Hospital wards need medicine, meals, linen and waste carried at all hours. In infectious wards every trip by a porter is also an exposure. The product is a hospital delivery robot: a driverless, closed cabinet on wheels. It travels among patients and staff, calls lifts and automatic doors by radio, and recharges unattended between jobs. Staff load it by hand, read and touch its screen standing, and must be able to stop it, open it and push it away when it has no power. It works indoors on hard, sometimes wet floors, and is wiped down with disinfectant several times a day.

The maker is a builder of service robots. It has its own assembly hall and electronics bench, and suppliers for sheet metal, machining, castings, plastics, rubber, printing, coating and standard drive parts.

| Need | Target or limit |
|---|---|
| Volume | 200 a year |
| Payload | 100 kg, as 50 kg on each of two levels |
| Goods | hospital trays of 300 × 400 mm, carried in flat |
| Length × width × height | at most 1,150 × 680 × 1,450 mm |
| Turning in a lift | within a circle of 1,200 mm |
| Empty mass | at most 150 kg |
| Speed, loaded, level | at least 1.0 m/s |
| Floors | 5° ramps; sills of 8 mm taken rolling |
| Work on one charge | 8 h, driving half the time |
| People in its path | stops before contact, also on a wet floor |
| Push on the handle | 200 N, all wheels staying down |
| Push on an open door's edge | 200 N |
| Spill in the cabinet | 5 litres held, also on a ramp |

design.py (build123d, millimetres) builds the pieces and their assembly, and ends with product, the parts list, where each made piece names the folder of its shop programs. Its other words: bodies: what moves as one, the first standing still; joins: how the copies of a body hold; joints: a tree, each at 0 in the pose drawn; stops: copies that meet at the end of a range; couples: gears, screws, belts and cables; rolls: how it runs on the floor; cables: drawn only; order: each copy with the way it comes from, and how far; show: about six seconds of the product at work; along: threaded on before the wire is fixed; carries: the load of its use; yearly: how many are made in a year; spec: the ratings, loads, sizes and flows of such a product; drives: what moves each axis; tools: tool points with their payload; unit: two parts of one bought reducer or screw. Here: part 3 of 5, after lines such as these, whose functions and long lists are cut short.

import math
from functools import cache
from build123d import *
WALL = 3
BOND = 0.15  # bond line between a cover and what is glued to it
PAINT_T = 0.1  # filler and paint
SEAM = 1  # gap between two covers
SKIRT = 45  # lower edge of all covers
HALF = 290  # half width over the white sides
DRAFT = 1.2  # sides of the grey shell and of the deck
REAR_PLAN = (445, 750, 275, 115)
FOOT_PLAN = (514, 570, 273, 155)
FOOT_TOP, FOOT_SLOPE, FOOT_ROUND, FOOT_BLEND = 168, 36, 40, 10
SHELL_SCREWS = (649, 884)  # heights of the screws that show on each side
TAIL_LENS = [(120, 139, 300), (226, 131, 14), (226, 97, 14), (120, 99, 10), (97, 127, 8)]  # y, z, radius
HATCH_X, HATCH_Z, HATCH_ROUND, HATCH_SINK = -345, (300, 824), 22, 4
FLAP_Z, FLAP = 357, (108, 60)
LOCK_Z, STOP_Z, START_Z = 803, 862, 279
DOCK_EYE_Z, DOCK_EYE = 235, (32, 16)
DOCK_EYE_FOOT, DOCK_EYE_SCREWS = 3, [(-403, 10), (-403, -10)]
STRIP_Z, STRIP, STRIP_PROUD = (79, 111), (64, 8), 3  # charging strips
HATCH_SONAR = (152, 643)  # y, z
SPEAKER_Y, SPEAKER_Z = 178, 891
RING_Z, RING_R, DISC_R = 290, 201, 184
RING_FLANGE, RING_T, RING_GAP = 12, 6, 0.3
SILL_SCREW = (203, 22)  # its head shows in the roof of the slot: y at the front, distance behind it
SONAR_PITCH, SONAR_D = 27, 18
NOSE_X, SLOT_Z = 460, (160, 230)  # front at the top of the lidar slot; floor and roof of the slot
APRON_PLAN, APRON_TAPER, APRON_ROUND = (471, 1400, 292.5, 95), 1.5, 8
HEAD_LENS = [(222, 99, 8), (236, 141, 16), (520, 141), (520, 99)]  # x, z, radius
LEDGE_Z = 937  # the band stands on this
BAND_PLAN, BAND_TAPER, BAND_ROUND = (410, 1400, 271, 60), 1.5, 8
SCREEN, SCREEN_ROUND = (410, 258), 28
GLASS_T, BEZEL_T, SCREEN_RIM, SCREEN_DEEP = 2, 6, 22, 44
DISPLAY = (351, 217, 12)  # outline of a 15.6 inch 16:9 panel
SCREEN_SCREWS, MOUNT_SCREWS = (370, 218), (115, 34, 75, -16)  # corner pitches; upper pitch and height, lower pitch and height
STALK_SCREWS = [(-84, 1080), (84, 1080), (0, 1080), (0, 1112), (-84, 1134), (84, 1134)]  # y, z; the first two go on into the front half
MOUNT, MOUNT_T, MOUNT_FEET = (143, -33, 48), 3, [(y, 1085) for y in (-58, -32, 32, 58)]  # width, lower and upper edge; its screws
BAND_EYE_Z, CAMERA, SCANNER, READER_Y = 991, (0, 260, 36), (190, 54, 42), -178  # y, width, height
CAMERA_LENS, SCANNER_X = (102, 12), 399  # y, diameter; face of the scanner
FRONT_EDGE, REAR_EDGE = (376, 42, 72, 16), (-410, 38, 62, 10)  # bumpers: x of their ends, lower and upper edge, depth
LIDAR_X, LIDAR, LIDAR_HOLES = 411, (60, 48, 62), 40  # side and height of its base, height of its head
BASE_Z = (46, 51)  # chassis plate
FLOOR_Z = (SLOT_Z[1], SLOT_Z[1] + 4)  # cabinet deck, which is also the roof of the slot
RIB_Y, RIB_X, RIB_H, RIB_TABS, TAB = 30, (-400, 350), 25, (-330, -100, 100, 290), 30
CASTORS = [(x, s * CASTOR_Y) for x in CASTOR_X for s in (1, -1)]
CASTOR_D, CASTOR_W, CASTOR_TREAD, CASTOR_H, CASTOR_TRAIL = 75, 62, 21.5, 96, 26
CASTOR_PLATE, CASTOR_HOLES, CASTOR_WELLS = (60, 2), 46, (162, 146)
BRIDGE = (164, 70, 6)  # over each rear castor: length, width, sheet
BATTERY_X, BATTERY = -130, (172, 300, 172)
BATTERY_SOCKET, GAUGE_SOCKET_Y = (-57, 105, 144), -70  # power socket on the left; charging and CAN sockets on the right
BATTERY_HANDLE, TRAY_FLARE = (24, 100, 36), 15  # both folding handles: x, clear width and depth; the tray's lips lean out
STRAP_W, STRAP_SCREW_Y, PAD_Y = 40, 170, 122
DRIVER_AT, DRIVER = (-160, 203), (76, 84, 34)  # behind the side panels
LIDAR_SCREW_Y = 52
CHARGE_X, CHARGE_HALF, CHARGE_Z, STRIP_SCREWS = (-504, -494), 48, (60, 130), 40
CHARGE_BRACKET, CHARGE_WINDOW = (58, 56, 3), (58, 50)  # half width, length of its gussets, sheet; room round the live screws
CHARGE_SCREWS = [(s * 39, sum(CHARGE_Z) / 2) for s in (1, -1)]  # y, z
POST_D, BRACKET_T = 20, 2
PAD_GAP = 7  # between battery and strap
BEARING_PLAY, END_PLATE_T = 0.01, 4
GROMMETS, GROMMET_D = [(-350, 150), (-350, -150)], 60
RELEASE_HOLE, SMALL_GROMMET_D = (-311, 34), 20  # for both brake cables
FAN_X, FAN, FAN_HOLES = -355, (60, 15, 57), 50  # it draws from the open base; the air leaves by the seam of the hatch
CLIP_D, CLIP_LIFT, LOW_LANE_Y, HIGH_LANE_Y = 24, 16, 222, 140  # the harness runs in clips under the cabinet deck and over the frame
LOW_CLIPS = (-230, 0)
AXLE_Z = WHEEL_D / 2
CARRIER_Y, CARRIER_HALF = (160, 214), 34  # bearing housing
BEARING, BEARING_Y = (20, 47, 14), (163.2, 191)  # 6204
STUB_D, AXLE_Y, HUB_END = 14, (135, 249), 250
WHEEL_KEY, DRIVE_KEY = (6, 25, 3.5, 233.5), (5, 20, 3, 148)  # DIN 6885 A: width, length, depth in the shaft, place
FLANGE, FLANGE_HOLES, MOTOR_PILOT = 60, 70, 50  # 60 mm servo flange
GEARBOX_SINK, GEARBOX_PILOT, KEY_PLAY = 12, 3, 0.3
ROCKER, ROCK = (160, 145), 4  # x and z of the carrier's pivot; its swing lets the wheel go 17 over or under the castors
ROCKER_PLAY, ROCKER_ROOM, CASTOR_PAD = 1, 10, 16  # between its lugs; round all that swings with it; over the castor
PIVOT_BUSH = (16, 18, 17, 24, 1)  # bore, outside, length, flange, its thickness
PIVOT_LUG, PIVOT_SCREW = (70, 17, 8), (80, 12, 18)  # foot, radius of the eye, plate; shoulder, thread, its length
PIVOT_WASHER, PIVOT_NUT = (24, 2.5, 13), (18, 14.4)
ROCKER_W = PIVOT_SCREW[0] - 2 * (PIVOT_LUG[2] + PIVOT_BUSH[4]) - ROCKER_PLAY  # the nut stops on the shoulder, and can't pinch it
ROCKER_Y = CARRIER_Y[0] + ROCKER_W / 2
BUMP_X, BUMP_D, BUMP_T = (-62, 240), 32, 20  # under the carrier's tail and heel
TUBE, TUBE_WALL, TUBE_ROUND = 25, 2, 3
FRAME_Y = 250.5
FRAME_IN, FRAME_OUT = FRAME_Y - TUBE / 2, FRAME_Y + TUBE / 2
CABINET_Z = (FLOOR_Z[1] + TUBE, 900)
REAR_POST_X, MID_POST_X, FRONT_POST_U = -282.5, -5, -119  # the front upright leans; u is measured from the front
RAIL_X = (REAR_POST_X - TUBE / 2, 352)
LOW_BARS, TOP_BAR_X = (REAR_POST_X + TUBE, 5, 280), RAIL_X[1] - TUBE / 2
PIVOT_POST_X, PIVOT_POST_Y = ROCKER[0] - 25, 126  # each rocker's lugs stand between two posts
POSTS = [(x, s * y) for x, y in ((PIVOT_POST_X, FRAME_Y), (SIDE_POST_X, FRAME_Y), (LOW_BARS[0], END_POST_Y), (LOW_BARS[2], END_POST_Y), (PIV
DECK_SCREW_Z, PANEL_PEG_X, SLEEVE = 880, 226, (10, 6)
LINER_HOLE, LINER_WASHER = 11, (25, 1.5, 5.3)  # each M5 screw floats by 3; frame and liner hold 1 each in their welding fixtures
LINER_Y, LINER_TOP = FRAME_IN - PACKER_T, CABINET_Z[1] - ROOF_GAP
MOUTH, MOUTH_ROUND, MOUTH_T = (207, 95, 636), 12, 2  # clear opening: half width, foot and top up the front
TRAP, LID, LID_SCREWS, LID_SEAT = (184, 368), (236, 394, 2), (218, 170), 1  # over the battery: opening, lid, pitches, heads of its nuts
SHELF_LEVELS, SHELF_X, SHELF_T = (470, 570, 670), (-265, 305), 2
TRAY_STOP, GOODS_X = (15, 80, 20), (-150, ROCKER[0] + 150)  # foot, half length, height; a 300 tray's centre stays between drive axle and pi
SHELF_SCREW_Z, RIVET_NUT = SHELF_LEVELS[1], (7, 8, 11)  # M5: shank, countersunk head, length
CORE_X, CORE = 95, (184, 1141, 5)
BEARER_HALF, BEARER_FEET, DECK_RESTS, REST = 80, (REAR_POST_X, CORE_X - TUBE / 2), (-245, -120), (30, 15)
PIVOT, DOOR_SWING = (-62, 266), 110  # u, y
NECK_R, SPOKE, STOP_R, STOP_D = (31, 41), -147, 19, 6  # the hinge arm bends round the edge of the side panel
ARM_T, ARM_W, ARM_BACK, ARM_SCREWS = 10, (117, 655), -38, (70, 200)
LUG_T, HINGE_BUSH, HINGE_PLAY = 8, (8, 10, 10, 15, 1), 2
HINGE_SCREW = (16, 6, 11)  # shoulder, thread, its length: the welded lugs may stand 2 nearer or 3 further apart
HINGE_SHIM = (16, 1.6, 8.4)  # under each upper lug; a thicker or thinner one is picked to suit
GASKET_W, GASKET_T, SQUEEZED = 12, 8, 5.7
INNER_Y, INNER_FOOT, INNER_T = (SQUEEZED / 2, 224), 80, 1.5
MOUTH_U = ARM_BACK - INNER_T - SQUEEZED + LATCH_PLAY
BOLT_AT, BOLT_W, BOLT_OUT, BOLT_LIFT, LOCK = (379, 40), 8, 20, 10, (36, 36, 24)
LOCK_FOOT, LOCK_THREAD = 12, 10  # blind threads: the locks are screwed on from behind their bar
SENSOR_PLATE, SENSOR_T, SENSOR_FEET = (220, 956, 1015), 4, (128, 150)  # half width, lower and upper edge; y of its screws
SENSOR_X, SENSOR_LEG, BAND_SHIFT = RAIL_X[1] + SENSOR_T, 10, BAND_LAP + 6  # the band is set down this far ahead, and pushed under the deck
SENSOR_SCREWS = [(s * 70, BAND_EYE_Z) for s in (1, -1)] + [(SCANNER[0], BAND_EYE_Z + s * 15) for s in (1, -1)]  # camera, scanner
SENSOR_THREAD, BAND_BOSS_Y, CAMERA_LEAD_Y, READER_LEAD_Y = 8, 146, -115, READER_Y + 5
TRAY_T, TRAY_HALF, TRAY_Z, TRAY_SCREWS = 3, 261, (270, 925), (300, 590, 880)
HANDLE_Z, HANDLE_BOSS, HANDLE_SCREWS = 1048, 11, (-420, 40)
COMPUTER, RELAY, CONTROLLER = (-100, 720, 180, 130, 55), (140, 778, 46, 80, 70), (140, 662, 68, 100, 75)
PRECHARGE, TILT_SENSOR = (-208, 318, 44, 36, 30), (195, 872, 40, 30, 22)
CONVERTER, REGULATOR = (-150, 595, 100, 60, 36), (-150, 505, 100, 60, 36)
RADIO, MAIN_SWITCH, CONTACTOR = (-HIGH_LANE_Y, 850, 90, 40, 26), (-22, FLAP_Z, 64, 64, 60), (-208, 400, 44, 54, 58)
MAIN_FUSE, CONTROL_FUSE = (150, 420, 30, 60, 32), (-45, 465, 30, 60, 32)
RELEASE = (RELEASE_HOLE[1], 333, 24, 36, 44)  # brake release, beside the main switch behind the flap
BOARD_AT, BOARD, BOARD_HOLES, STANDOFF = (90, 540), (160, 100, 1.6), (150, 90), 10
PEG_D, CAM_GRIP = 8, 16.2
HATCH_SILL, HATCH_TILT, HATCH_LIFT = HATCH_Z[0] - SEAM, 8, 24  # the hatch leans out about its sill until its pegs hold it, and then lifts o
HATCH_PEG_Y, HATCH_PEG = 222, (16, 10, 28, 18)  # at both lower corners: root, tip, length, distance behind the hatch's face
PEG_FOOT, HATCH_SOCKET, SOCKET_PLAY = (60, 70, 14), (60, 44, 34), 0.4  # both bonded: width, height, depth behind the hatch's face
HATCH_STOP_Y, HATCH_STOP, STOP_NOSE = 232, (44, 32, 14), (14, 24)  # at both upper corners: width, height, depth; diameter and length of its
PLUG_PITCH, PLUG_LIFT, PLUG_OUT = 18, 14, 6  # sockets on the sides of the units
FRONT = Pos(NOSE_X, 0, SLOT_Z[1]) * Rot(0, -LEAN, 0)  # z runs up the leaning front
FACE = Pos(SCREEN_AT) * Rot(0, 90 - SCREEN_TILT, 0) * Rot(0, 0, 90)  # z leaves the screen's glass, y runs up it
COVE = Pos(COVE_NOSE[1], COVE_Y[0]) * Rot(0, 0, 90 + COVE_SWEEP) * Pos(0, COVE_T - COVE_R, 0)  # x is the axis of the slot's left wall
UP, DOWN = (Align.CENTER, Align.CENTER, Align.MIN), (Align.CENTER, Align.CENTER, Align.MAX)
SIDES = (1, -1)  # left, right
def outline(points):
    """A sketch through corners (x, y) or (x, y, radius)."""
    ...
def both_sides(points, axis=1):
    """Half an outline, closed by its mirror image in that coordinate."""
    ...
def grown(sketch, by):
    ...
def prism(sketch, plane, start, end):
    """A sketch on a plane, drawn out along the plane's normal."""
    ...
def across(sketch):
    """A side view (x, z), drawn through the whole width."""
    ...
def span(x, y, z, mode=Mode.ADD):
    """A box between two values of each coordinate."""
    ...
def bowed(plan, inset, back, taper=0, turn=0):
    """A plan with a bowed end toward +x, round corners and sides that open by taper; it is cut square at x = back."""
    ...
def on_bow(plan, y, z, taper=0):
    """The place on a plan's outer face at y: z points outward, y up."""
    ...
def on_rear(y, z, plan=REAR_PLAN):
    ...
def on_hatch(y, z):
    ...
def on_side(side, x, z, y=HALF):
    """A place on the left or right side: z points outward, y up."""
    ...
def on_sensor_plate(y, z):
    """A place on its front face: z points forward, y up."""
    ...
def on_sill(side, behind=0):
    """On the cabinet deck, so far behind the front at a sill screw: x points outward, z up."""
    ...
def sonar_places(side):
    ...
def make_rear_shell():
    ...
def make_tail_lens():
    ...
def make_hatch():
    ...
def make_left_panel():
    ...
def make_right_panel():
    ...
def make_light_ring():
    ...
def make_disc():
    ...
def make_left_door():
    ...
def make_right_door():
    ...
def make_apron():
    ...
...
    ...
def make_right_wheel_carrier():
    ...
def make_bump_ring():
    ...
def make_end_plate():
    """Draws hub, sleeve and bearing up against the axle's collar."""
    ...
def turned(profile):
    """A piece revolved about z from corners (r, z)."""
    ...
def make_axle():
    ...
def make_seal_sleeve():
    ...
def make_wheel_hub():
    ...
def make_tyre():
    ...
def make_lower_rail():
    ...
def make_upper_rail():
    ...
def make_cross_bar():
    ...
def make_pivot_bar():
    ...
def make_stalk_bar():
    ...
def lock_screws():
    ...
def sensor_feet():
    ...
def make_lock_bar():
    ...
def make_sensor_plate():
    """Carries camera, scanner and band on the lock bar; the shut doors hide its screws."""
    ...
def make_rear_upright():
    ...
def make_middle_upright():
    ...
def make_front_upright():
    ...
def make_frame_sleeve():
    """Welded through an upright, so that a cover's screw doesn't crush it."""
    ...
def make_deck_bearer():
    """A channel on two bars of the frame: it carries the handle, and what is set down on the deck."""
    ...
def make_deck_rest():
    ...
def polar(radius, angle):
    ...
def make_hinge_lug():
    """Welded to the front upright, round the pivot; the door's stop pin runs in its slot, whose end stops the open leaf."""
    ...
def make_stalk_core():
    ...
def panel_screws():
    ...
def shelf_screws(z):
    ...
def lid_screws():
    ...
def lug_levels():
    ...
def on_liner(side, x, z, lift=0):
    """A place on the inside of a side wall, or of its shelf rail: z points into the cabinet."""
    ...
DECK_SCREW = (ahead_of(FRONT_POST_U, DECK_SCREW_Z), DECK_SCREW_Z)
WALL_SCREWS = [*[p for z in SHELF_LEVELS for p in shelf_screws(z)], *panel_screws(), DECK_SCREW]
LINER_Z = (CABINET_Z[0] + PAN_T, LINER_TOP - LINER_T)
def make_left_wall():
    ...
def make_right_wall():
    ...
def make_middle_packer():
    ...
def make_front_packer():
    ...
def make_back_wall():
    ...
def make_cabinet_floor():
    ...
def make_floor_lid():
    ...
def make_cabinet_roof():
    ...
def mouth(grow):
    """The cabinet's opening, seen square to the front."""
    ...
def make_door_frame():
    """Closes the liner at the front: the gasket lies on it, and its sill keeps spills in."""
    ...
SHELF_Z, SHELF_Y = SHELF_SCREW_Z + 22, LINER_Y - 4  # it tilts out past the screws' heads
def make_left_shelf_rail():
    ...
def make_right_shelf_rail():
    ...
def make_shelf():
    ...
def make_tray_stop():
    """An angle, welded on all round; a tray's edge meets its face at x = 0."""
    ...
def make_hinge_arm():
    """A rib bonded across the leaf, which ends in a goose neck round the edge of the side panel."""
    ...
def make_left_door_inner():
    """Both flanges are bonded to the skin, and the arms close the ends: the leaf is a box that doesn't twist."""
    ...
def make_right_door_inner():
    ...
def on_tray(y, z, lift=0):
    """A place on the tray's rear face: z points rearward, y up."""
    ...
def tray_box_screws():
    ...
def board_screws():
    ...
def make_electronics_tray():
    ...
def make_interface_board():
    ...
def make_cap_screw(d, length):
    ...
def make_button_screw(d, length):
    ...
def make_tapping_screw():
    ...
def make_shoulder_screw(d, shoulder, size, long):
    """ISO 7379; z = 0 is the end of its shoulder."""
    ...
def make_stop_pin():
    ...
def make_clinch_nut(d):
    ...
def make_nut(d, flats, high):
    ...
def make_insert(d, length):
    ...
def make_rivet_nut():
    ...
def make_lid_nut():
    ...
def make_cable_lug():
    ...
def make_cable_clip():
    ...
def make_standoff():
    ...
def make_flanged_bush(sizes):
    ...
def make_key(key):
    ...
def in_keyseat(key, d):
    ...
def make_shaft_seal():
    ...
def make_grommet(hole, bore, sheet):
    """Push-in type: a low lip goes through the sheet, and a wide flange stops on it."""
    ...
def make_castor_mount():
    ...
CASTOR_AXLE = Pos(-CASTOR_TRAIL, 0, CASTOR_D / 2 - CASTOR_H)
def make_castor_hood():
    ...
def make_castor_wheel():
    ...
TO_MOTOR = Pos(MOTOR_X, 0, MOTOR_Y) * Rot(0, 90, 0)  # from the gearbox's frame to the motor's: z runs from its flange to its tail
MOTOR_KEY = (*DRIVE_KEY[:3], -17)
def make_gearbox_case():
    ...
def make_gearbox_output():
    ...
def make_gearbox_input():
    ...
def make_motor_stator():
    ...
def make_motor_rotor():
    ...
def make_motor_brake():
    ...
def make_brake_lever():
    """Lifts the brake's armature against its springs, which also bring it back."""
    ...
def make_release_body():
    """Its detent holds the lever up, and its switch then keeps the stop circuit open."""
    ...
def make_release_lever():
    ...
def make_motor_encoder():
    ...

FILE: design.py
@cache
def make_box(wide, high, deep, fins=0, sockets=0):
    """A bought electrical unit with two ears; it may have cooling fins on its lid, and a row of sockets on each side."""
    with BuildPart() as box:
        with BuildSketch():
            RectangleRounded(min(wide, 40), high + 24, 3)
            holes(ears(0, 0, high), 4.5)
        extrude(amount=2)
        Box(wide, high, deep, align=UP)
        if fins:
            with Locations((0, 0, deep)), GridLocations(wide / (fins + 1), 0, fins, 1):
                Box(wide / (fins + 1) - 2.5, high, 8, align=DOWN, mode=Mode.SUBTRACT)
        if sockets:
            with Locations((0, 0, PLUG_LIFT)), GridLocations(wide, PLUG_PITCH, 2, sockets):
                Box(2 * PLUG_OUT, PLUG_PITCH - 4, 12)
    return box.part


@cache
def make_chassis_box(wide, high, deep, sockets):
    """The same, with two rows of sockets on its lid."""
    with BuildPart() as box:
        add(make_box(wide, high, deep))
        with Locations((0, 0, deep)), GridLocations(wide - 14, PLUG_PITCH, 2, sockets):
            Box(12, PLUG_PITCH - 4, PLUG_OUT, align=UP)
    return box.part


def make_radio():
    with BuildPart() as radio:
        add(make_box(*RADIO[2:], 0, 1))
        with Locations(*[Pos(s * 34, RADIO[3] / 2, PLUG_LIFT) * Rot(-90, 0, 0) for s in SIDES]):
            Cone(5, 3.5, 110, align=UP)  # aerials
    return radio.part


def make_main_switch():
    with BuildPart() as body:
        add(make_box(*MAIN_SWITCH[2:], 0, 3))
        with Locations((0, 0, MAIN_SWITCH[4])):
            Cylinder(5.05, 20, align=DOWN, mode=Mode.SUBTRACT)
            with Locations((0, 0, -18)):
                Cylinder(8.1, 4.1, mode=Mode.SUBTRACT)
    return body.part


def make_main_switch_knob():
    with BuildPart() as knob:
        Cylinder(5, 20, align=DOWN)
        with Locations((0, 0, -18)):
            Cylinder(8, 4)  # the cam keeps the spindle in
        Cylinder(22, 6, align=UP)
        Box(44, 10, 26, align=UP)
    return knob.part


def make_battery():
    """Its sockets face rearward in two recesses of the lid, and its handles lie flat."""
    (long, wide, high), (x, y, z), (hinge, hand, fingers) = BATTERY, BATTERY_SOCKET, BATTERY_HANDLE
    bail = folded(both_sides([(hinge, hand / 2), (hinge + fingers, hand / 2)]), 8, 8)
    with BuildPart() as battery:
        Box(long, wide, high, align=UP)
        fillet(battery.edges(), 6)
        for s in SIDES:
            span((-long / 2, x + PLUG_OUT), (s * (y - 45), s * (y + 30)), (z - 10, high), Mode.SUBTRACT)
            span((x, x + PLUG_OUT), (s * y - 24, s * y + 24), (z - 8, z + 8))
            add(prism(bail.rotate(Axis.Z, 90 - 90 * s), Plane.XY, high, high + 8))
        with Locations(Pos(x, GAUGE_SOCKET_Y, z) * Rot(0, 90, 0)):
            Cylinder(6, PLUG_OUT, align=UP)
    return battery.part


def make_battery_pad():
    with BuildPart() as pad:  # 10 thick when free; drawn as squeezed
        Box(STRAP_W, 25, PAD_GAP, align=DOWN)
    return pad.part


def make_lidar_base():
    with BuildPart() as base:
        with BuildSketch():
            RectangleRounded(LIDAR[0], LIDAR[0], 5)
        extrude(amount=LIDAR[1])
        with Locations(*square(LIDAR_HOLES)):
            Cylinder(1.5, 8, align=UP, mode=Mode.SUBTRACT)
    return base.part


def make_lidar_head():
    side, base, head = LIDAR
    return turned([(0, base), (side / 2, base), (side / 2, base + head, 3), (0, base + head)])


def make_fan_frame():
    side, deep, bore = FAN
    with BuildPart() as frame:
        with BuildSketch():
            RectangleRounded(side, side, 4)
            holes([(0, 0)], bore)
            holes(square(FAN_HOLES), 4.3)
        extrude(amount=deep)
        with PolarLocations(bore / 4 + 0.5, 3):
            Box(bore / 2, 3, 2.4, align=UP)
        Cylinder(14, 2.4, align=UP)
        Cylinder(1.5, deep - 3, align=UP)
    return frame.part


def make_fan_guard():
    side, _, bore = FAN
    with BuildPart() as guard:
        with BuildSketch():
            RectangleRounded(side, side, 4)
            for d in range(bore, 15, -12):
                Circle(d / 2, mode=Mode.SUBTRACT)
                Circle(d / 2 - 4.5)
            for turn in (45, -45):
                Rectangle(side, 2, rotation=turn)
            holes(square(FAN_HOLES), 4.3)
        extrude(amount=1)
    return guard.part


def make_fan_rotor():
    with BuildPart() as rotor:
        add(turned([(1.55, 2.5), (14, 2.5), (14, FAN[1] - 1), (0, FAN[1] - 1), (0, FAN[1] - 2.9), (1.55, FAN[1] - 2.9)]))
        with Locations((0, 0, 8.5)), PolarLocations(20, 7):
            Box(14.5, 12, 1, rotation=(40, 0, 0))
    return rotor.part


@cache
def make_lock_body():
    """z = 0 lies on the frame's front bar, y points up."""
    deep, wide, high = LOCK
    with BuildPart() as body:
        Box(wide + 24, high, LOCK_FOOT, align=UP)
        with Locations(*[(b, a) for a, b in ears(0, 0, wide)]):
            Cylinder(5 / 2, LOCK_THREAD, align=UP, mode=Mode.SUBTRACT)
        Box(wide, high, deep, align=UP)
        with Locations(Pos(0, -high / 2, BOLT_AT[0] - RAIL_X[1]) * Rot(-90, 0, 0)):
            Box(BOLT_W + 0.1, BOLT_W + 0.1, high - 1, align=UP, mode=Mode.SUBTRACT)
    return body.part


@cache
def make_lock_bolt():
    """The closing leaf lifts it by its bevel."""
    half, top = BOLT_W / 2, LOCK[2] - 0.5 - BOLT_LIFT
    return prism(outline([(-half, -BOLT_OUT), (1 - half, -BOLT_OUT), (half, BOLT_W - 1 - BOLT_OUT), (half, top), (-half, top)]), Plane.XZ, -half, half)


def make_door_gasket():
    with BuildPart() as gasket:
        with BuildSketch(Plane.YZ.offset(MOUTH_U)):
            add(mouth(1 + GASKET_W))
            add(mouth(1), mode=Mode.SUBTRACT)
        extrude(amount=GASKET_T)
    return gasket.part


def make_seam_gasket():
    back = MOUTH_U + GASKET_T
    with BuildPart() as gasket:  # on the edge of the right leaf
        span((back, back + GASKET_W), (-INNER_Y[0], GASKET_T - INNER_Y[0]), (MOUTH[1] - GASKET_W, MOUTH[2] + GASKET_W))
    return gasket.part


def make_lid_gasket():
    with BuildPart() as gasket:  # the lid stops on the heads of its nuts, and squeezes it by a third
        with BuildSketch():
            RectangleRounded(TRAP[0] + 20, TRAP[1] + 20, 18)
            RectangleRounded(TRAP[0] + 4, TRAP[1] + 4, 10, mode=Mode.SUBTRACT)
        extrude(amount=-1.5)
    return gasket.part


@cache
def make_twin_sonar():
    with BuildPart() as sonar:
        with Locations((0, 0, -WALL - 0.5)):
            Box(SONAR_PITCH + 22, 22, 11, align=DOWN)
        with GridLocations(SONAR_PITCH, 0, 2, 1):
            add(turned([(0, -WALL - 1), (SONAR_D / 2, -WALL - 1), (SONAR_D / 2, 1.5), (SONAR_D / 2 - 1.5, 1.5), (SONAR_D / 2 - 2, 0), (0, 0)]))
    return sonar.part


@cache
def make_rear_sonar():
    r = SONAR_D / 2
    return turned([(0, -20), (r, -20), (r, 0.05), (r + 4, 0.05), (r + 3, 2), (r - 1, 2), (r - 1.5, 1), (0, 1)])


@cache
def make_speaker():
    return turned([(0, -9), (12, -11), (36, -1), (36, 0), (40, 0), (40, -3), (22, -16), (22, -28), (0, -28)])


def make_display():
    with BuildPart() as display:
        with BuildSketch():
            RectangleRounded(SCREEN[0] - 3, SCREEN[1] - 3, SCREEN_ROUND - 1.5)
        extrude(amount=-GLASS_T)
        with Locations((0, 0, -GLASS_T)):
            Box(*DISPLAY, align=DOWN)
    return display.part


def sensor_threads(screws):
    with Locations(*[on_sensor_plate(*p) for p in screws]):
        Cylinder(4 / 2, SENSOR_THREAD, align=UP, mode=Mode.SUBTRACT)

def make_depth_camera():
    y, wide, high = CAMERA
    with BuildPart() as camera:
        with BuildSketch(Plane(on_sensor_plate(y, BAND_EYE_Z))):
            RectangleRounded(wide, high, 6)
        extrude(amount=BAND_PLAN[0] - SENSOR_X)
        with Locations(on_bow(BAND_PLAN, CAMERA_LENS[0], BAND_EYE_Z, BAND_TAPER)):
            Cone(CAMERA_LENS[1] / 2 - 2, CAMERA_LENS[1] / 2 + 4, 8, mode=Mode.SUBTRACT)
        add(prism(bowed(BAND_PLAN, 1, 0, BAND_TAPER), Plane.XY, LEDGE_Z, 1100), mode=Mode.INTERSECT)
        sensor_threads(SENSOR_SCREWS[:2])
    return camera.part


def make_code_scanner():
    y, wide, high = SCANNER
    face = Plane(on_sensor_plate(y, BAND_EYE_Z)).offset(SCANNER_X - SENSOR_X)
    with BuildPart() as scanner:
        with BuildSketch(face):
            RectangleRounded(wide, high, 6)
        extrude(amount=SENSOR_X - SCANNER_X)
        with BuildSketch(face):
            RectangleRounded(wide - 8, high - 8, 4)
        with BuildSketch(face.offset(-14)):
            RectangleRounded(18, 14, 2)
        loft(mode=Mode.SUBTRACT)
        sensor_threads(SENSOR_SCREWS[2:])
    return scanner.part


def make_card_reader():
    with BuildPart() as reader:
        Box(40, 40, 10, align=DOWN)
    return reader.part


def make_dock_eye():
    """Its foot is screwed to the cabinet deck."""
    face, deep, half = -REAR_PLAN[0], 26, DOCK_EYE[0] / 2
    with BuildPart() as eye:
        with BuildSketch(Plane.YZ.offset(face)):
            with Locations((0, DOCK_EYE_Z)):
                RectangleRounded(*DOCK_EYE, 5)
        extrude(amount=deep)
        with BuildSketch(Plane.XY.offset(FLOOR_Z[1])):
            add(outline(both_sides([(face + deep, half), (DOCK_EYE_SCREWS[0][0] + 7, half, 3)])))
            holes(DOCK_EYE_SCREWS, 4.5)
        extrude(amount=DOCK_EYE_FOOT)
    return eye.part


def strip_along(plan, taper, turn, insets, heights):
    """A strip that follows a plan, between two insets and two heights."""
    with BuildSketch() as band:
        add(bowed(plan, insets[0], 200, taper, turn))
        add(bowed(plan, insets[1], 100, taper, turn), mode=Mode.SUBTRACT)
    return prism(band.sketch, Plane.XY, *heights)


def make_head_light():
    with BuildPart() as light:
        add(strip_along(APRON_PLAN, APRON_TAPER, 0, (WALL + BOND, WALL + 3), (HEAD_LENS[0][1] - 5, HEAD_LENS[1][1] + 5)))
        split(bisect_by=Plane.YZ.offset(HEAD_LENS[1][0]))
    return light.part


def make_tail_light():
    with BuildPart() as light:
        add(strip_along(FOOT_PLAN, DRAFT, 180, (WALL + BOND, WALL + 3), (SKIRT, FOOT_TOP)))
        add(prism(grown(outline(both_sides(TAIL_LENS, 0)), 4), Plane.YZ, -550, -400), mode=Mode.INTERSECT)
    return light.part


def make_front_bumper():
    end, low, high, deep = FRONT_EDGE
    with BuildPart() as bumper:
        add(prism(bowed(APRON_PLAN, -deep, 200, APRON_TAPER), Plane.XY, low, high))
        fillet(bumper.edges().filter_by(Plane.XY).sort_by(Axis.X)[2:], 11)
        add(prism(bowed(APRON_PLAN, -0.05, 100, APRON_TAPER), Plane.XY, low, high), mode=Mode.SUBTRACT)
        add(across(outline([(end, low - 1, 12), (end, high + 1, 12), (550, high + 1), (550, low - 1)])), mode=Mode.INTERSECT)  # round end caps
    return bumper.part


def make_rear_bumper():
    end, low, high, deep = REAR_EDGE
    with BuildPart() as bumper:
        add(strip_along(FOOT_PLAN, DRAFT, 180, (-deep, -0.05), (low, high)))
        split(bisect_by=Plane.YZ.offset(end), keep=Keep.BOTTOM)
    return bumper.part


def make_stop_body():
    return turned([(0, -13), (11, -13), (11, 0), (14.75, 0), (14.75, 11, 1.2), (9.15, 11), (9.15, 5), (0, 5)])


def make_stop_head():
    return turned([(0, 10), (9, 10), (9, 16), (20, 16, 1.5), (20, 29, 5), (0, 29)])


def make_stop_contacts():
    with BuildPart() as contacts:
        span((-15, 15), (-15, 15), (-19, -13))
        for s in SIDES:
            span((s * 0.15, s * 9.85), (-19, 19), (-47, -19))
    return contacts.part


def make_start_body():
    return turned([(0, -26), (7, -26), (7, -15), (8, -15), (8, 0), (9, 0), (9, 1), (8, 2), (6.05, 2), (6.05, -5.5), (0, -5.5)])


def make_start_button():
    return turned([(0, -3), (6, -3), (6, 2.3), (0, 2.3)])


def make_cam_lock_barrel():
    return turned([(5.55, -16), (8, -16), (8, 0), (9.5, 0), (9.5, 1.2), (8.7, 2), (5.55, 2)])


def make_cam_lock_plug():
    with BuildPart() as plug:
        add(turned([(0, -CAM_GRIP), (5.5, -CAM_GRIP), (5.5, 2), (0, 2)]))
        span((-3.5, 3.5), (-3.5, 3.5), (-CAM_GRIP, -CAM_GRIP - 1.9))
        Box(2.3, 6.8, 20, mode=Mode.SUBTRACT)  # keyway
        with Locations((0, 0, -CAM_GRIP)):
            Cylinder(2, 11, mode=Mode.SUBTRACT)
    return plug.part


def make_cam_lock_cam():
    with BuildPart() as cam:  # drawn open; a quarter turn brings it behind the keeper
        with BuildSketch(Plane.XY.offset(-CAM_GRIP)):
            add(outline(both_sides([(-6.5, 6.5, 6), (30, 6.5, 3)])))
            Rectangle(7, 7, mode=Mode.SUBTRACT)
        extrude(amount=-2)
    return cam.part


# ---- Places
FLIP = Rot(180, 0, 0)
DRIVES = [on_side(s, 0, AXLE_Z, 0) for s in SIDES]
GEARBOXES = [drive * Rot(0, 0, 90 + 90 * s) for s, drive in zip(SIDES, DRIVES)]  # both motors point forward
MOTORS = [gearbox * TO_MOTOR for gearbox in GEARBOXES]
BRAKES = [motor * Rot(0, 0, 90 + 90 * s) for s, motor in zip(SIDES, MOTORS)]  # both levers point up
PIVOT_ENDS = [on_side(s, *ROCKER, ROCKER_Y - PIVOT_SCREW[0] / 2) for s in SIDES]
FLANGE_SCREWS = [polar(FLANGE_HOLES / 2, 45 + 90 * k) for k in range(4)]
SWIVELS = [Pos(*p, CASTOR_H) for p in CASTORS]
ALONG_X, ALONG_Y, FACING_FRONT = Rot(0, 90, 0), Rot(0, 0, 90) * Rot(0, 90, 0), Rot(0, 0, 90) * Rot(90, 0, 0)
LOW_Z, TOP_Z = FLOOR_Z[1] + TUBE / 2, CABINET_Z[1] + TUBE / 2
STOP, START, CAM_LOCK = on_rear(0, STOP_Z), on_rear(0, START_Z), on_hatch(0, LOCK_Z)
SPEAKERS = [on_rear(s * SPEAKER_Y, SPEAKER_Z) * Rot(0, 0, 90 - 90 * s) for s in SIDES]
REAR_SONARS = [on_hatch(s * HATCH_SONAR[0], HATCH_SONAR[1]) for s in SIDES]
READER = on_bow(BAND_PLAN, READER_Y, BAND_EYE_Z, BAND_TAPER) * Pos(0, 0, -WALL - 2 * BOND)
TERMINALS = [Pos(CHARGE_X[0], 0, z) * FACING_FRONT for z in STRIP_Z]
PANEL_PEGS = [on_side(s, end * PANEL_PEG_X, LOW_Z, FRAME_OUT) for s in SIDES for end in SIDES]
BOARD_PLACE, RELEASE_PLACE = on_tray(*BOARD_AT, STANDOFF), on_tray(*RELEASE[:2])
BAND_BOSSES = [on_sensor_plate(s * BAND_BOSS_Y, BAND_EYE_Z) * Rot(0, 0, 90 - 90 * s) for s in SIDES]


def on_door(side, w):
    """The frame of the left leaf at height w; for the right leaf it is turned over."""
    return FRONT * Pos(0, 0, w) * Rot(90 - 90 * side, 0, 0)


def hinges():
    """At each pivot, on the lug's face; z points toward the arm."""
    return [(s, FRONT * Pos(PIVOT[0], s * PIVOT[1], w + way * LUG_T / 2), Rot(90 - 90 * way, 0, 0)) for s in SIDES for w, way in zip(lug_levels(), SIDES)]


def copies(piece, places):
    return [place * piece for place in places]


if __name__ == "__main__":
    here = Location()
    stop_x, stop_y = polar(STOP_R, SPOKE)
    upper, upper_y, lower, lower_y = MOUNT_SCREWS
    assembly = Compound(children=[
        here * make_chassis_plate(),  # Chassis plate-1
        *copies(make_chassis_rib(), [Pos(0, s * RIB_Y, BASE_Z[1]) * Rot(90, 0, 0) for s in SIDES]),  # Chassis rib
        *copies(make_castor_bridge(), [Pos(*p, 0) for p in CASTORS[2:]]),  # Castor bridge
        *copies(make_pivot_lug(), [Pos(*p, BASE_Z[1]) * Rot(90, 0, 0) for p in pivot_lugs()]),  # Pivot lug
        here * make_charging_bracket(),  # Charging bracket-1
        Pos(BATTERY_X, 0, 0) * make_battery_tray(),  # Battery tray-1
        *copies(make_castor_mount(), SWIVELS),  # Castor mount
        *copies(make_castor_hood(), SWIVELS),  # Castor hood
        *copies(make_castor_wheel(), [p * CASTOR_AXLE * Rot(-90 * s, 0, 0) for p in SWIVELS for s in SIDES]),  # Castor wheel
        *copies(make_cap_screw(5, 16), [p * Pos(*q, BRIDGE[2]) for p in SWIVELS[2:] for q in square(CASTOR_HOLES)]),  # Castor screw
        *copies(make_cap_screw(5, 30), [p * Pos(*q, CASTOR_PAD) for p in SWIVELS[:2] for q in square(CASTOR_HOLES)]),  # Front castor screw
        *copies(make_nut(5, 8, 6.2), [p * Pos(*q, -CASTOR_PLATE[1]) * FLIP for p in SWIVELS for q in square(CASTOR_HOLES)]),  # Castor nut
        *copies(make_post(), [Pos(*p, BASE_Z[1]) for p in POSTS]),  # Post
        *copies(make_button_screw(8, 20), [Pos(*p, BASE_Z[0]) * FLIP for p in POSTS]),  # Post screw
        here * make_left_wheel_carrier(),  # Left wheel carrier-1
        here * make_right_wheel_carrier(),  # Right wheel carrier-1
        *copies(boss(BEARING[1], BEARING[2], 28.8), [p * Pos(0, 0, y) for p in DRIVES for y in BEARING_Y]),  # Bearing outer ring
        *copies(boss(28.6, BEARING[2], BEARING[0]), [p * Pos(0, 0, y) for p in DRIVES for y in BEARING_Y]),  # Bearing inner ring
        *copies(make_shaft_seal(), [p * Pos(0, 0, CARRIER_Y[1]) * FLIP for p in DRIVES]),  # Shaft seal
        *copies(make_axle(), DRIVES),  # Axle
        *copies(make_seal_sleeve(), [p * Pos(0, 0, BEARING_Y[1] + BEARING[2]) for p in DRIVES]),  # Seal sleeve
        *copies(make_key(WHEEL_KEY), [p * in_keyseat(WHEEL_KEY, BEARING[0]) for p in DRIVES]),  # Wheel key
        *copies(make_key(DRIVE_KEY), [p * in_keyseat(DRIVE_KEY, STUB_D) for p in DRIVES] + [p * in_keyseat(MOTOR_KEY, STUB_D) for p in MOTORS]),  # Drive key
        *copies(make_wheel_hub(), DRIVES),  # Wheel hub
        *copies(make_tyre(), DRIVES),  # Tyre
        *copies(make_end_plate(), [p * Pos(0, 0, HUB_END) for p in DRIVES]),  # End plate
        *copies(make_button_screw(6, 20), [p * Pos(0, 0, HUB_END + END_PLATE_T) for p in DRIVES]),  # Wheel screw
        *copies(make_gearbox_case(), GEARBOXES),  # Gearbox case
        *copies(make_gearbox_output(), DRIVES),  # Gearbox output
        *copies(make_gearbox_input(), MOTORS),  # Gearbox input
        *copies(make_cap_screw(5, 50), [p * Pos(*q, CARRIER_Y[1] - GEARBOX_SINK) for p in DRIVES for q in FLANGE_SCREWS]),  # Gearbox screw
        *copies(make_motor_stator(), MOTORS),  # Motor stator
        *copies(make_motor_rotor(), MOTORS),  # Motor rotor
        *copies(make_motor_brake(), BRAKES),  # Motor brake
        *copies(make_brake_lever(), BRAKES),  # Brake lever
        *copies(make_motor_encoder(), MOTORS),  # Motor encoder
        *copies(make_cap_screw(5, 16), [p * Pos(*q, 7) for p in MOTORS for q in FLANGE_SCREWS]),  # Motor screw
        *copies(make_flanged_bush(PIVOT_BUSH), [on_side(s, *ROCKER, ROCKER_Y) * end * Pos(0, 0, ROCKER_W / 2) for s in SIDES for end in (here, FLIP)]),  # Pivot bush
        *copies(make_shoulder_screw(PIVOT_BUSH[0], *PIVOT_SCREW), PIVOT_ENDS),  # Pivot screw
        *copies(boss(*PIVOT_WASHER), [p * FLIP for p in PIVOT_ENDS]),  # Pivot washer
        *copies(make_nut(PIVOT_SCREW[1], *PIVOT_NUT), [p * FLIP * Pos(0, 0, PIVOT_WASHER[1]) for p in PIVOT_ENDS]),  # Pivot nut
        *copies(make_bump_ring(), [Pos(x, s * ROCKER_Y, BASE_Z[1]) for s in SIDES for x in BUMP_X]),  # Bump ring
        Pos(BATTERY_X, 0, BATTERY_Z) * make_battery(),  # Battery-1
        *copies(make_battery_pad(), [Pos(BATTERY_X, s * PAD_Y, STRAP_Z) for s in SIDES]),  # Battery pad
        Pos(BATTERY_X, 0, 0) * make_battery_strap(),  # Battery strap-1
        *copies(make_clinch_nut(5), [Pos(*p, FLOOR_Z[0]) * FLIP for p in strap_screws()]),  # Strap nut
        *copies(make_button_screw(5, 10), [Pos(*p, FLOOR_Z[1] + BRACKET_T) for p in strap_screws()]),  # Strap screw
        *copies(make_chassis_box(*DRIVER, 4), [Pos(DRIVER_AT[0], s * DRIVER_AT[1], BASE_Z[1]) * Rot(0, 0, 90) for s in SIDES]),  # Servo driver
        *copies(make_cap_screw(4, 6), [Pos(*p, BASE_Z[1] + 2) for p in driver_screws()]),  # Unit screw
        Pos(LIDAR_X, 0, 0) * make_lidar_bracket(),  # Lidar bracket-1
        Pos(LIDAR_X, 0, SLOT_Z[0] - LIDAR[1]) * make_lidar_base(),  # Lidar base-1
        Pos(LIDAR_X, 0, SLOT_Z[0] - LIDAR[1]) * make_lidar_head(),  # Lidar head-1
        *copies(make_cap_screw(3, 8), [Pos(*p, SLOT_Z[0] - LIDAR[1] - 2) * FLIP for p in square(LIDAR_HOLES, LIDAR_X)]),  # Lidar screw
        here * make_charging_block(),  # Charging block-1
        *copies(make_charging_strip(), [p * Rot(0, 180, 0) for p in TERMINALS]),  # Charging strip
        *copies(make_cap_screw(4, 16), [Pos(CHARGE_X[1], s * STRIP_SCREWS / 2, z) * FACING_FRONT for z in STRIP_Z for s in SIDES]),  # Strip screw
        *copies(make_cable_lug(), TERMINALS),  # Cable lug
        *copies(make_cap_screw(4, 6), [p * Pos(0, 0, 0.8) for p in TERMINALS]),  # Terminal screw
        *copies(make_insert(4, 6), [Pos(CHARGE_X[1], *p) * ALONG_X for p in CHARGE_SCREWS]),  # Charging block insert
        *copies(make_button_screw(4, 10), [Pos(CHARGE_X[1] + CHARGE_BRACKET[2], *p) * ALONG_X for p in CHARGE_SCREWS]),  # Charging block screw
        *copies(make_button_screw(5, 8), [Pos(LIDAR_X, s * LIDAR_SCREW_Y, BASE_Z[1] + BRACKET_T) for s in SIDES]),  # Foot screw
        here * make_cabinet_deck(),  # Cabinet deck-1
        *copies(make_grommet(GROMMET_D, GROMMET_D - 6, FLOOR_Z[1] - FLOOR_Z[0]), [Pos(*p, FLOOR_Z[0]) for p in GROMMETS]),  # Harness grommet
        *copies(make_grommet(SMALL_GROMMET_D, SMALL_GROMMET_D - 4, SENSOR_T), [Pos(*RELEASE_HOLE, FLOOR_Z[0]), on_sensor_plate(READER_LEAD_Y, BAND_EYE_Z) * FLIP]),  # Small grommet
        Pos(FAN_X, 0, FLOOR_Z[1]) * make_fan_frame(),  # Fan frame-1
        Pos(FAN_X, 0, FLOOR_Z[1]) * make_fan_rotor(),  # Fan rotor-1
        Pos(FAN_X, 0, FLOOR_Z[1] + FAN[1]) * make_fan_guard(),  # Fan guard-1
        *copies(make_cap_screw(4, 20), [Pos(*p, FLOOR_Z[1] + FAN[1] + 1) for p in square(FAN_HOLES, FAN_X)]),  # Fan screw
        *copies(make_lower_rail(), [Pos(0, s * FRAME_Y, LOW_Z) * ALONG_X for s in SIDES]),  # Lower rail
        *copies(make_upper_rail(), [Pos(0, s * FRAME_Y, TOP_Z) * ALONG_X for s in SIDES]),  # Upper rail
        *copies(make_cross_bar(), [Pos(x, 0, LOW_Z) * ALONG_Y for x in LOW_BARS] + [Pos(REAR_POST_X, 0, TOP_Z) * ALONG_Y]),  # Cross bar
        Pos(PIVOT_POST_X, 0, LOW_Z) * ALONG_Y * make_pivot_bar(),  # Pivot bar-1
        Pos(CORE_X - TUBE / 2, 0, TOP_Z) * Rot(-90, 0, 0) * make_stalk_bar(),  # Stalk bar-1
        Pos(TOP_BAR_X, 0, TOP_Z) * Rot(-90, 0, 0) * make_lock_bar(),  # Lock bar-1
        *copies(make_rear_upright(), [Pos(REAR_POST_X, s * FRAME_Y, 0) for s in SIDES]),  # Rear upright
        *copies(make_middle_upright(), [Pos(MID_POST_X, s * FRAME_Y, 0) * Rot(0, 0, 90 - 90 * s) for s in SIDES]),  # Middle upright
        *copies(make_front_upright(), [FRONT * Pos(FRONT_POST_U, s * FRAME_Y, 0) for s in SIDES]),  # Front upright
        *copies(make_hinge_lug(), [on_door(s, w) * Pos(*PIVOT, 0) for s in SIDES for w in lug_levels()]),  # Hinge lug
        *copies(make_frame_sleeve(), [on_side(s, *p, FRAME_IN) for s in SIDES for p in (*panel_screws(), DECK_SCREW)]),  # Frame sleeve
        *copies(make_cap_screw(8, 20), [Pos(*p, FLOOR_Z[1] + TUBE_WALL) for p in POSTS]),  # Frame screw
        Pos(CORE_X, 0, 0) * FACING_FRONT * make_stalk_core(),  # Stalk core-1
        here * make_deck_bearer(),  # Deck bearer-1
        *copies(make_deck_rest(), [Pos(x, 0, HANDLE_Z) for x in DECK_RESTS]),  # Deck rest
        *copies(make_cable_clip(), [Pos(x, s * LOW_LANE_Y, FLOOR_Z[0]) * FLIP for x in LOW_CLIPS for s in SIDES] + [Pos(x, s * HIGH_LANE_Y, TOP_Z + TUBE / 2) for x in BEARER_FEET for s in SIDES]),  # Cable clip
        here * make_cabinet_floor(),  # Cabinet floor-1
        here * make_left_wall(),  # Left wall-1
        here * make_right_wall(),  # Right wall-1
        here * make_back_wall(),  # Back wall-1
        here * make_cabinet_roof(),  # Cabinet roof-1
        FRONT * make_door_frame(),  # Door frame-1
        FRONT * make_door_gasket(),  # Door gasket-1
        *copies(make_middle_packer(), [on_side(s, MID_POST_X, 0, LINER_Y) for s in SIDES]),  # Middle packer
        *copies(make_front_packer(), [FRONT * on_side(s, FRONT_POST_U, 0, LINER_Y) for s in SIDES]),  # Front packer
        *copies(make_lid_nut(), [Pos(*p, LINER_Z[0]) for p in lid_screws()]),  # Lid nut
        Pos(BATTERY_X, 0, LINER_Z[0] + LID_SEAT) * make_floor_lid(),  # Floor lid-1
        Pos(BATTERY_X, 0, LINER_Z[0] + LID_SEAT) * make_lid_gasket(),  # Lid gasket-1
        *copies(make_button_screw(5, 16), [Pos(*p, LINER_Z[0] + LID_SEAT + LID[2]) for p in lid_screws()]),  # Lid screw
        here * make_left_shelf_rail(),  # Left shelf rail-1
        here * make_right_shelf_rail(),  # Right shelf rail-1
        *copies(make_rivet_nut(), [on_side(s, *p, FRAME_IN) * FLIP for s in SIDES for z in SHELF_LEVELS for p in shelf_screws(z)]),  # Shelf nut
        *copies(make_rivet_nut(), [on_tray(s * FRAME_Y, z, -TRAY_T) for s in SIDES for z in TRAY_SCREWS]),  # Tray nut
        *copies(make_rivet_nut(), [on_side(s, MID_POST_X, z, FRAME_OUT) for s in SIDES for z in SHELL_SCREWS]),  # Shell nut
        *copies(boss(*LINER_WASHER), [on_liner(s, *p) for s in SIDES for p in WALL_SCREWS]),  # Liner washer
        *copies(make_button_screw(5, 20), [on_liner(s, *p, LINER_WASHER[1]) for s in SIDES for p in shelf_screws(SHELF_SCREW_Z)]),  # Shelf screw
        *copies(make_button_screw(5, 20), [on_liner(s, *p, LINER_WASHER[1]) for s in SIDES for z in SHELF_LEVELS[::2] for p in shelf_screws(z)]),  # Liner screw
        here * make_shelf(),  # Shelf-1
        *copies(make_tray_stop(), [Pos(GOODS_X[1], 0, LINER_Z[0]) * Rot(0, 0, 180)] + [Pos(GOODS_X[0], 0, z) for z in (LINER_Z[0] + LID_SEAT + LID[2], SHELF_Z + SHELF_T)]),  # Tray stop
        *copies(make_lock_body(), [Pos(RAIL_X[1], s * BOLT_AT[1], TOP_Z) * FACING_FRONT for s in SIDES]),  # Door lock
        *copies(make_lock_bolt(), [Pos(BOLT_AT[0], s * BOLT_AT[1], CABINET_Z[1]) for s in SIDES]),  # Lock bolt
        *copies(make_rivet_nut(), [Pos(RAIL_X[1], y, TOP_Z) * FACING_FRONT for y in sensor_feet()]),  # Lock bar nut
        *copies(make_cap_screw(5, 10), [Pos(RAIL_X[1] - TUBE_WALL, y, TOP_Z) * FACING_FRONT * FLIP for y in lock_screws()]),  # Lock screw
        here * make_left_door(),  # Left door-1
        here * make_right_door(),  # Right door-1
        *copies(make_hinge_arm(), [on_door(s, w) for s in SIDES for w in ARM_W]),  # Hinge arm
        FRONT * make_left_door_inner(),  # Left door inner-1
        FRONT * make_right_door_inner(),  # Right door inner-1
        FRONT * make_seam_gasket(),  # Seam gasket-1
        *copies(make_button_screw(4, 10), [on_door(s, w) * Pos(ARM_BACK - INNER_T, y, 0) * Rot(0, -90, 0) for s in SIDES for w in ARM_W for y in ARM_SCREWS]),  # Door screw
        *copies(make_flanged_bush(HINGE_BUSH), [at * way * Pos(0, 0, HINGE_BUSH[4] + k % 2 * HINGE_PLAY) * FLIP for k, (_, at, way) in enumerate(hinges())]),  # Hinge bush
        *copies(make_shoulder_screw(HINGE_BUSH[0], *HINGE_SCREW), [at * way for _, at, way in hinges()]),  # Hinge pin
        *copies(boss(*HINGE_SHIM), [at * way * Pos(0, 0, HINGE_PLAY) * FLIP for _, at, way in hinges()[1::2]]),  # Hinge shim
        *copies(make_stop_pin(), [at * Pos(stop_x, s * stop_y, 0) * way * Pos(0, 0, -5) for s, at, way in hinges()]),  # Stop pin
        here * make_electronics_tray(),  # Electronics tray-1
        *copies(make_button_screw(5, 16), [on_tray(s * FRAME_Y, z) for s in SIDES for z in TRAY_SCREWS]),  # Tray screw
        on_tray(*COMPUTER[:2]) * make_box(*COMPUTER[2:], 17, 6),  # Computer-1
        on_tray(*CONVERTER[:2]) * make_box(*CONVERTER[2:], 9, 3),  # Converter-1
        on_tray(*REGULATOR[:2]) * make_box(*REGULATOR[2:], 9, 3),  # Regulator-1
        on_tray(*CONTACTOR[:2]) * make_box(*CONTACTOR[2:], 0, 3),  # Contactor-1
        RELEASE_PLACE * make_release_body(),  # Release body-1
        RELEASE_PLACE * make_release_lever(),  # Release lever-1
        on_tray(*RELAY[:2]) * make_box(*RELAY[2:], 0, 4),  # Safety relay-1
        on_tray(*CONTROLLER[:2]) * make_box(*CONTROLLER[2:], 0, 5),  # Safety controller-1
        on_tray(*PRECHARGE[:2]) * make_box(*PRECHARGE[2:], 0, 2),  # Precharge relay-1
        on_tray(*TILT_SENSOR[:2]) * make_box(*TILT_SENSOR[2:], 0, 1),  # Tilt sensor-1
        on_tray(*RADIO[:2]) * make_radio(),  # Radio-1
        on_tray(*MAIN_SWITCH[:2]) * make_main_switch(),  # Main switch-1
        on_tray(*MAIN_SWITCH[:2], MAIN_SWITCH[4]) * make_main_switch_knob(),  # Main switch knob-1
        on_tray(*MAIN_FUSE[:2]) * make_box(*MAIN_FUSE[2:], 0, 3),  # Main fuse-1
        on_tray(*CONTROL_FUSE[:2]) * make_box(*CONTROL_FUSE[2:], 0, 3),  # Control fuse-1
        *copies(make_clinch_nut(4), [on_tray(*p, -TRAY_T) * FLIP for p in tray_box_screws()]),  # Tray unit nut
        *copies(make_cap_screw(4, 8), [on_tray(*p, 2) for p in tray_box_screws()]),  # Tray unit screw
        *copies(make_standoff(), [on_tray(*p) for p in board_screws()]),  # Standoff
        BOARD_PLACE * make_interface_board(),  # Interface board-1
        *copies(make_button_screw(3, 6), [on_tray(*p, STANDOFF + BOARD[2]) for p in board_screws()]),  # Board screw
        here * make_apron(),  # Apron-1
        here * make_head_lens(),  # Head lens-1
        here * make_head_light(),  # Head light-1
        here * make_front_bumper(),  # Front bumper-1
        *copies(make_slot_wall(), [Pos(0, 0, sum(SLOT_Z) / 2) * way * COVE for way in (here, FLIP)]),  # Slot wall
        Pos(0, 0, sum(SLOT_Z) / 2) * make_slot_nose(),  # Slot nose-1
        here * make_rear_shell(),  # Rear shell-1
        here * make_tail_lens(),  # Tail lens-1
        here * make_tail_light(),  # Tail light-1
        here * make_rear_bumper(),  # Rear bumper-1
        *copies(make_cover_block(), block_places()),  # Cover block
        *copies(make_insert(5, 8), [Pos(p) * FLIP for p in block_screws()]),  # Block insert
        *copies(make_button_screw(5, 12), [Pos(p.X, p.Y, BASE_Z[0]) * FLIP for p in block_screws()]),  # Block screw
        *copies(make_shell_boss(), [on_side(s, MID_POST_X, z, FRAME_OUT) * Rot(0, 0, 90 - 90 * s) for s in SIDES for z in SHELL_SCREWS]),  # Shell boss
        *copies(make_button_screw(5, 25), [on_side(s, MID_POST_X, z, REAR_PLAN[2]) for s in SIDES for z in SHELL_SCREWS]),  # Shell screw
        *copies(make_speaker_ring(), SPEAKERS),  # Speaker ring
        *copies(make_speaker(), [p * Pos(0, 0, -15) for p in SPEAKERS]),  # Speaker
        STOP * make_stop_body(),  # Stop button body-1
        STOP * make_stop_head(),  # Stop button head-1
        STOP * Pos(0, 0, -WALL - BOND) * FLIP * make_nut(22, 26, 6),  # Stop button nut-1
        STOP * make_stop_contacts(),  # Stop button contacts-1
        START * make_start_body(),  # Start button body-1
        START * make_start_button(),  # Start button-1
        START * Pos(0, 0, -WALL - 0.1) * FLIP * make_nut(16, 18, 3),  # Start button nut-1
        here * make_dock_eye(),  # Dock eye-1
        *copies(make_cap_screw(4, 8), [Pos(*p, FLOOR_Z[1] + DOCK_EYE_FOOT) for p in DOCK_EYE_SCREWS]),  # Dock eye screw
        on_rear(0, HATCH_Z[1] + 10) * make_lock_keeper(),  # Lock keeper-1

        *copies(make_hatch_socket(), [on_hatch(s * HATCH_PEG_Y, HATCH_SILL - HATCH_SOCKET[1] / 2) * Rot(0, 0, 90 - 90 * s) for s in SIDES]),  # Hatch socket
        *copies(make_hatch_stop(), [on_rear(s * HATCH_STOP_Y, HATCH_Z[1] + SEAM) for s in SIDES]),  # Hatch stop
        here * make_hatch(),  # Hatch-1
        *copies(make_hatch_peg(), [on_hatch(s * HATCH_PEG_Y, HATCH_SILL) for s in SIDES]),  # Hatch peg
        on_hatch(0, FLAP_Z) * make_flap_frame(),  # Flap frame-1
        on_hatch(0, FLAP_Z) * make_flap(),  # Flap-1
        CAM_LOCK * make_cam_lock_barrel(),  # Cam lock barrel-1
        CAM_LOCK * make_cam_lock_plug(),  # Cam lock plug-1
        CAM_LOCK * make_cam_lock_cam(),  # Cam lock cam-1
        CAM_LOCK * Pos(0, 0, -CAM_GRIP - 2) * FLIP * make_button_screw(4, 6),  # Cam screw-1
        CAM_LOCK * Pos(0, 0, -WALL - 0.1) * FLIP * make_nut(16, 19, 2.5),  # Cam lock nut-1
        *copies(make_rear_sonar(), REAR_SONARS),  # Rear sonar
        here * make_left_panel(),  # Left panel-1
        here * make_right_panel(),  # Right panel-1
        *copies(make_light_ring(), [on_side(s, 0, RING_Z) for s in SIDES]),  # Light ring
        *copies(make_disc(), [on_side(s, 0, RING_Z) for s in SIDES]),  # Disc
        *copies(boss(2 * RING_R, 3, 2 * DISC_R), [on_side(s, 0, RING_Z, HALF - RING_T - 3) for s in SIDES]),  # Ring light
        *copies(make_twin_sonar(), [p for s in SIDES for p in sonar_places(s)]),  # Twin sonar
        *copies(make_panel_boss(), [on_side(s, *p, FRAME_OUT) for s in SIDES for p in panel_screws()]),  # Panel boss
        *copies(make_sill_block(), [on_sill(s) for s in SIDES]),  # Sill block
        *copies(make_insert(4, 6), [on_sill(s, SILL_SCREW[1]) * FLIP for s in SIDES]),  # Sill insert
        *copies(make_button_screw(4, 10), [on_sill(s, SILL_SCREW[1]) * Pos(0, 0, FLOOR_Z[0] - FLOOR_Z[1]) * FLIP for s in SIDES]),  # Sill screw
        *copies(make_panel_peg(), [p * Pos(0, 0, 2) * FLIP for p in PANEL_PEGS]),  # Panel peg
        *copies(make_grommet(12, PEG_D, TUBE_WALL), [p * Pos(0, 0, -TUBE_WALL) for p in PANEL_PEGS]),  # Panel grommet
        *copies(make_deck_boss(), [on_side(s, *DECK_SCREW, FRAME_OUT) for s in SIDES]),  # Deck boss
        *copies(make_insert(5, 8), [on_side(s, *p, FRAME_OUT) * FLIP for row in (panel_screws(), [DECK_SCREW]) for s in SIDES for p in row]),  # Boss insert
        *copies(make_button_screw(5, 40), [on_liner(s, *p, LINER_WASHER[1]) for s in SIDES for p in panel_screws()]),  # Panel screw
        *copies(make_button_screw(5, 40), [on_liner(s, *DECK_SCREW, LINER_WASHER[1]) for s in SIDES]),  # Deck screw
        here * make_deck(),  # Deck-1
        here * make_collar(),  # Collar-1
        here * make_handle(),  # Handle-1
        *copies(make_insert(5, 8), [Pos(HANDLE_SCREWS[0], s * HANDLE_SCREWS[1], HANDLE_Z) * FLIP for s in SIDES]),  # Handle insert
        *copies(make_button_screw(5, 10), [Pos(HANDLE_SCREWS[0], s * HANDLE_SCREWS[1], HANDLE_Z - BRACKET_T) * FLIP for s in SIDES]),  # Handle screw
        here * make_sensor_band(),  # Sensor band-1
        here * make_depth_camera(),  # Depth camera-1
        here * make_code_scanner(),  # Code scanner-1
        here * make_sensor_plate(),  # Sensor plate-1
        *copies(make_band_boss(), BAND_BOSSES),  # Band boss
        *copies(make_insert(4, 6), [p * FLIP for p in BAND_BOSSES]),  # Band insert
        *copies(make_button_screw(4, 10), [p * Pos(0, 0, -SENSOR_T) * FLIP for p in [on_sensor_plate(*q) for q in SENSOR_SCREWS] + BAND_BOSSES]),  # Sensor screw
        *copies(make_button_screw(5, 16), [on_sensor_plate(y, TOP_Z) for y in sensor_feet()]),  # Sensor plate screw
        READER * make_card_reader(),  # Card reader-1
        here * make_screen_mount(),  # Screen mount-1
        *copies(make_button_screw(5, 8), [Pos(CORE_X + CORE[2] + MOUNT_T, *p) * ALONG_X for p in MOUNT_FEET]),  # Leg screw
        here * make_stalk_back(),  # Stalk back-1
        here * make_stalk_front(),  # Stalk front-1
        *copies(make_cap_screw(4, 8), [Pos(CORE_X - WALL, *p) * Rot(0, -90, 0) for p in STALK_SCREWS[2:]]),  # Stalk screw
        *copies(make_cap_screw(4, 16), [Pos(CORE_X - WALL, *p) * Rot(0, -90, 0) for p in STALK_SCREWS[:2]]),  # Long stalk screw
        FACE * make_screen_back(),  # Screen back-1
        *copies(make_insert(4, 6), [Pos(CORE_X + CORE[2], *p) * Rot(0, -90, 0) for p in STALK_SCREWS[:2]]),  # Stalk insert
        *copies(make_button_screw(4, 10), [FACE * Pos(s * lower / 2, lower_y, WALL - SCREEN_DEEP) for s in SIDES]),  # Inner mount screw
        *copies(make_clinch_nut(4), [FACE * Pos(s * lower / 2, lower_y, -SCREEN_DEEP - MOUNT_T) * FLIP for s in SIDES]),  # Inner mount nut
        *copies(make_button_screw(4, 12), [FACE * Pos(s * upper / 2, upper_y, -SCREEN_DEEP - MOUNT_T) * FLIP for s in SIDES]),  # Mount screw
        *copies(make_nut(4, 7, 5), [FACE * Pos(s * upper / 2, upper_y, WALL - SCREEN_DEEP) for s in SIDES]),  # Mount nut
        FACE * make_bezel(),  # Bezel-1
        FACE * make_display(),  # Display-1
        *copies(make_screen_boss(), [FACE * p * Pos(0, 0, WALL - SCREEN_RIM) for p in GridLocations(*SCREEN_SCREWS, 2, 2)]),  # Screen boss
        *copies(make_tapping_screw(), [FACE * p * Pos(0, 0, -SCREEN_RIM - PAINT_T) * FLIP for p in GridLocations(*SCREEN_SCREWS, 2, 2)]),  # Screen screw
    ])


# ---- Pieces
WHITE, GREY, OPAL, COATED = "#f1f1f3 paint", "#85888a paint", "#7db9ff plastic", "#2c2e31 paint"
STEEL, STAINLESS, SHEET_ALLOY, BAR_ALLOY = "mild steel S235", "stainless steel 304", "aluminium 5052-H32", "aluminium 6061-T6"


def made(material, finish, *names):
    return {name: {"folder": name.lower().replace(" ", "_"), "material": material, "finish": finish} for name in names}


def standard(size, *names, **more):
    return {name: {"bought": size, **more} for name in names}


def unit(name, material, finish, grams, **more):
    return {"bought": name, "material": material, "finish": finish, "grams": grams, **more}


def thread(male, d, pitch, start, end, place=Location()):
    return {"male": male, "d": d, "pitch": pitch, "from": list((place * Pos(0, 0, start)).position), "to": list((place * Pos(0, 0, end)).position)}


CASTOR = "hospital twin castor 75 with ball-race swivel and square plate, 75 kg"
GEARBOX = "right-angle planetary gearbox, size 60, two stages, 20:1, 40 N m, keyed 14 mm hollow output"
SERVO = "brushless servo motor 24 V 200 W, 0.64 N m at 3000 rpm, 60 mm flange, with 1.3 N m spring brake, hand release lever and 2500 line encoder"
LASER = "safety lidar 12 V 4 W, 270 degrees, 25 m, 70 ms, with Ethernet, two safe outputs, and inputs that select one of eight protective fields to 3 m"
HAND_RELEASE = "latching control lever for two Bowden cables, with position switch 24 V 1 A"
COOLER = "axial fan 60 x 60 x 15, 12 V, 28 m3/h"
BOLT_LOCK = "motor-driven cabinet latch 24 V 8 W, bevelled sprung bolt, draws 30 N, with door sensor and release cord"
ISOLATOR = "rotary battery switch 48 V 100 A"
MUSHROOM = "emergency stop button 22 mm, low 40 mm head, twist release, 2 NC"
PUSH = "stainless start button, 16 mm thread, momentary, two poles (2 NO), 24 V 3 A"
DOOR_SEAL = "self-adhesive hollow silicone foam seal 12 x 8, 40 N a metre at 30%"  # drawn full
KEY_LOCK = "quarter-turn key lock M16 with 30 mm cam"
GEARBOX_THREADS = [thread(False, 5, 0.8, 0, -12, face * Pos(*p, 0)) for face in (Pos(0, 0, CARRIER_Y[0]), TO_MOTOR) for p in FLANGE_SCREWS]
SENSOR_THREADS = [thread(False, 4, 0.7, 0, SENSOR_THREAD, on_sensor_plate(*p)) for p in SENSOR_SCREWS]

PIECES = {
    **made("ABS", WHITE, "Left panel", "Right panel", "Left door", "Right door", "Apron", "Deck", "Collar", "Screen back", "Handle", "Stalk back", "Stalk front"),
    **made("ABS", GREY, "Rear shell", "Hatch"),
    **made("ABS", "white plastic", "Cover block", "Panel boss", "Deck boss", "Screen boss", "Panel peg"),
    **made("ABS", "#1c1d20 plastic", "Bezel", "Charging block"),
    **made("PC", "#222327 plastic", "Sensor band"),
    **made("acrylic", OPAL, "Head lens", "Tail lens", "Light ring"),
    **made("acrylic", "#2b3040 plastic", "Disc"),
    **made("structural steel S355", WHITE, "Screen mount"),
    **made("PA12", GREY, "Flap"),
    **made("steel DC01", GREY, "Slot wall", "Slot nose"),
    **made("PA12", "dark grey plastic", "Flap frame", "Lock keeper", "Hatch peg", "Hatch socket", "Hatch stop", "Speaker ring", "Shell boss", "Band boss", "Sill block"),
    **made(STEEL, COATED, "Chassis plate", "Chassis rib", "Castor bridge", "Battery tray", "Lower rail", "Upper rail", "Cross bar", "Pivot bar", "Stalk bar", "Lock bar"),
    **made(STEEL, COATED, "Rear upright", "Middle upright", "Front upright", "Hinge lug", "Frame sleeve", "Stalk core", "Deck bearer", "Pivot lug", "Charging bracket"),
    **made(STEEL, "zinc steel", "Battery strap", "Lidar bracket", "End plate"),
    **made("free-cutting steel 11SMnPb30", "zinc steel", "Post"),
    **made("steel C45", "bright steel", "Axle", "Seal sleeve"),
    **made(STAINLESS, "stainless steel", "Cabinet floor", "Left wall", "Right wall", "Back wall", "Cabinet roof", "Door frame", "Floor lid"),
    **made(STAINLESS, "stainless steel", "Left shelf rail", "Right shelf rail", "Shelf", "Tray stop", "Left door inner", "Right door inner"),
    **made(SHEET_ALLOY, "aluminium", "Cabinet deck", "Electronics tray", "Sensor plate", "Middle packer", "Front packer"),
    **made(BAR_ALLOY, "aluminium", "Left wheel carrier", "Right wheel carrier", "Wheel hub", "Hinge arm"),
    **made("TPU", "#b8652a plastic", "Tyre"),
    **made("rubber NR", "black rubber", "Bump ring", "Deck rest"),
    **made("copper", "nickel", "Charging strip"),
    **made("FR4", "green", "Interface board"),
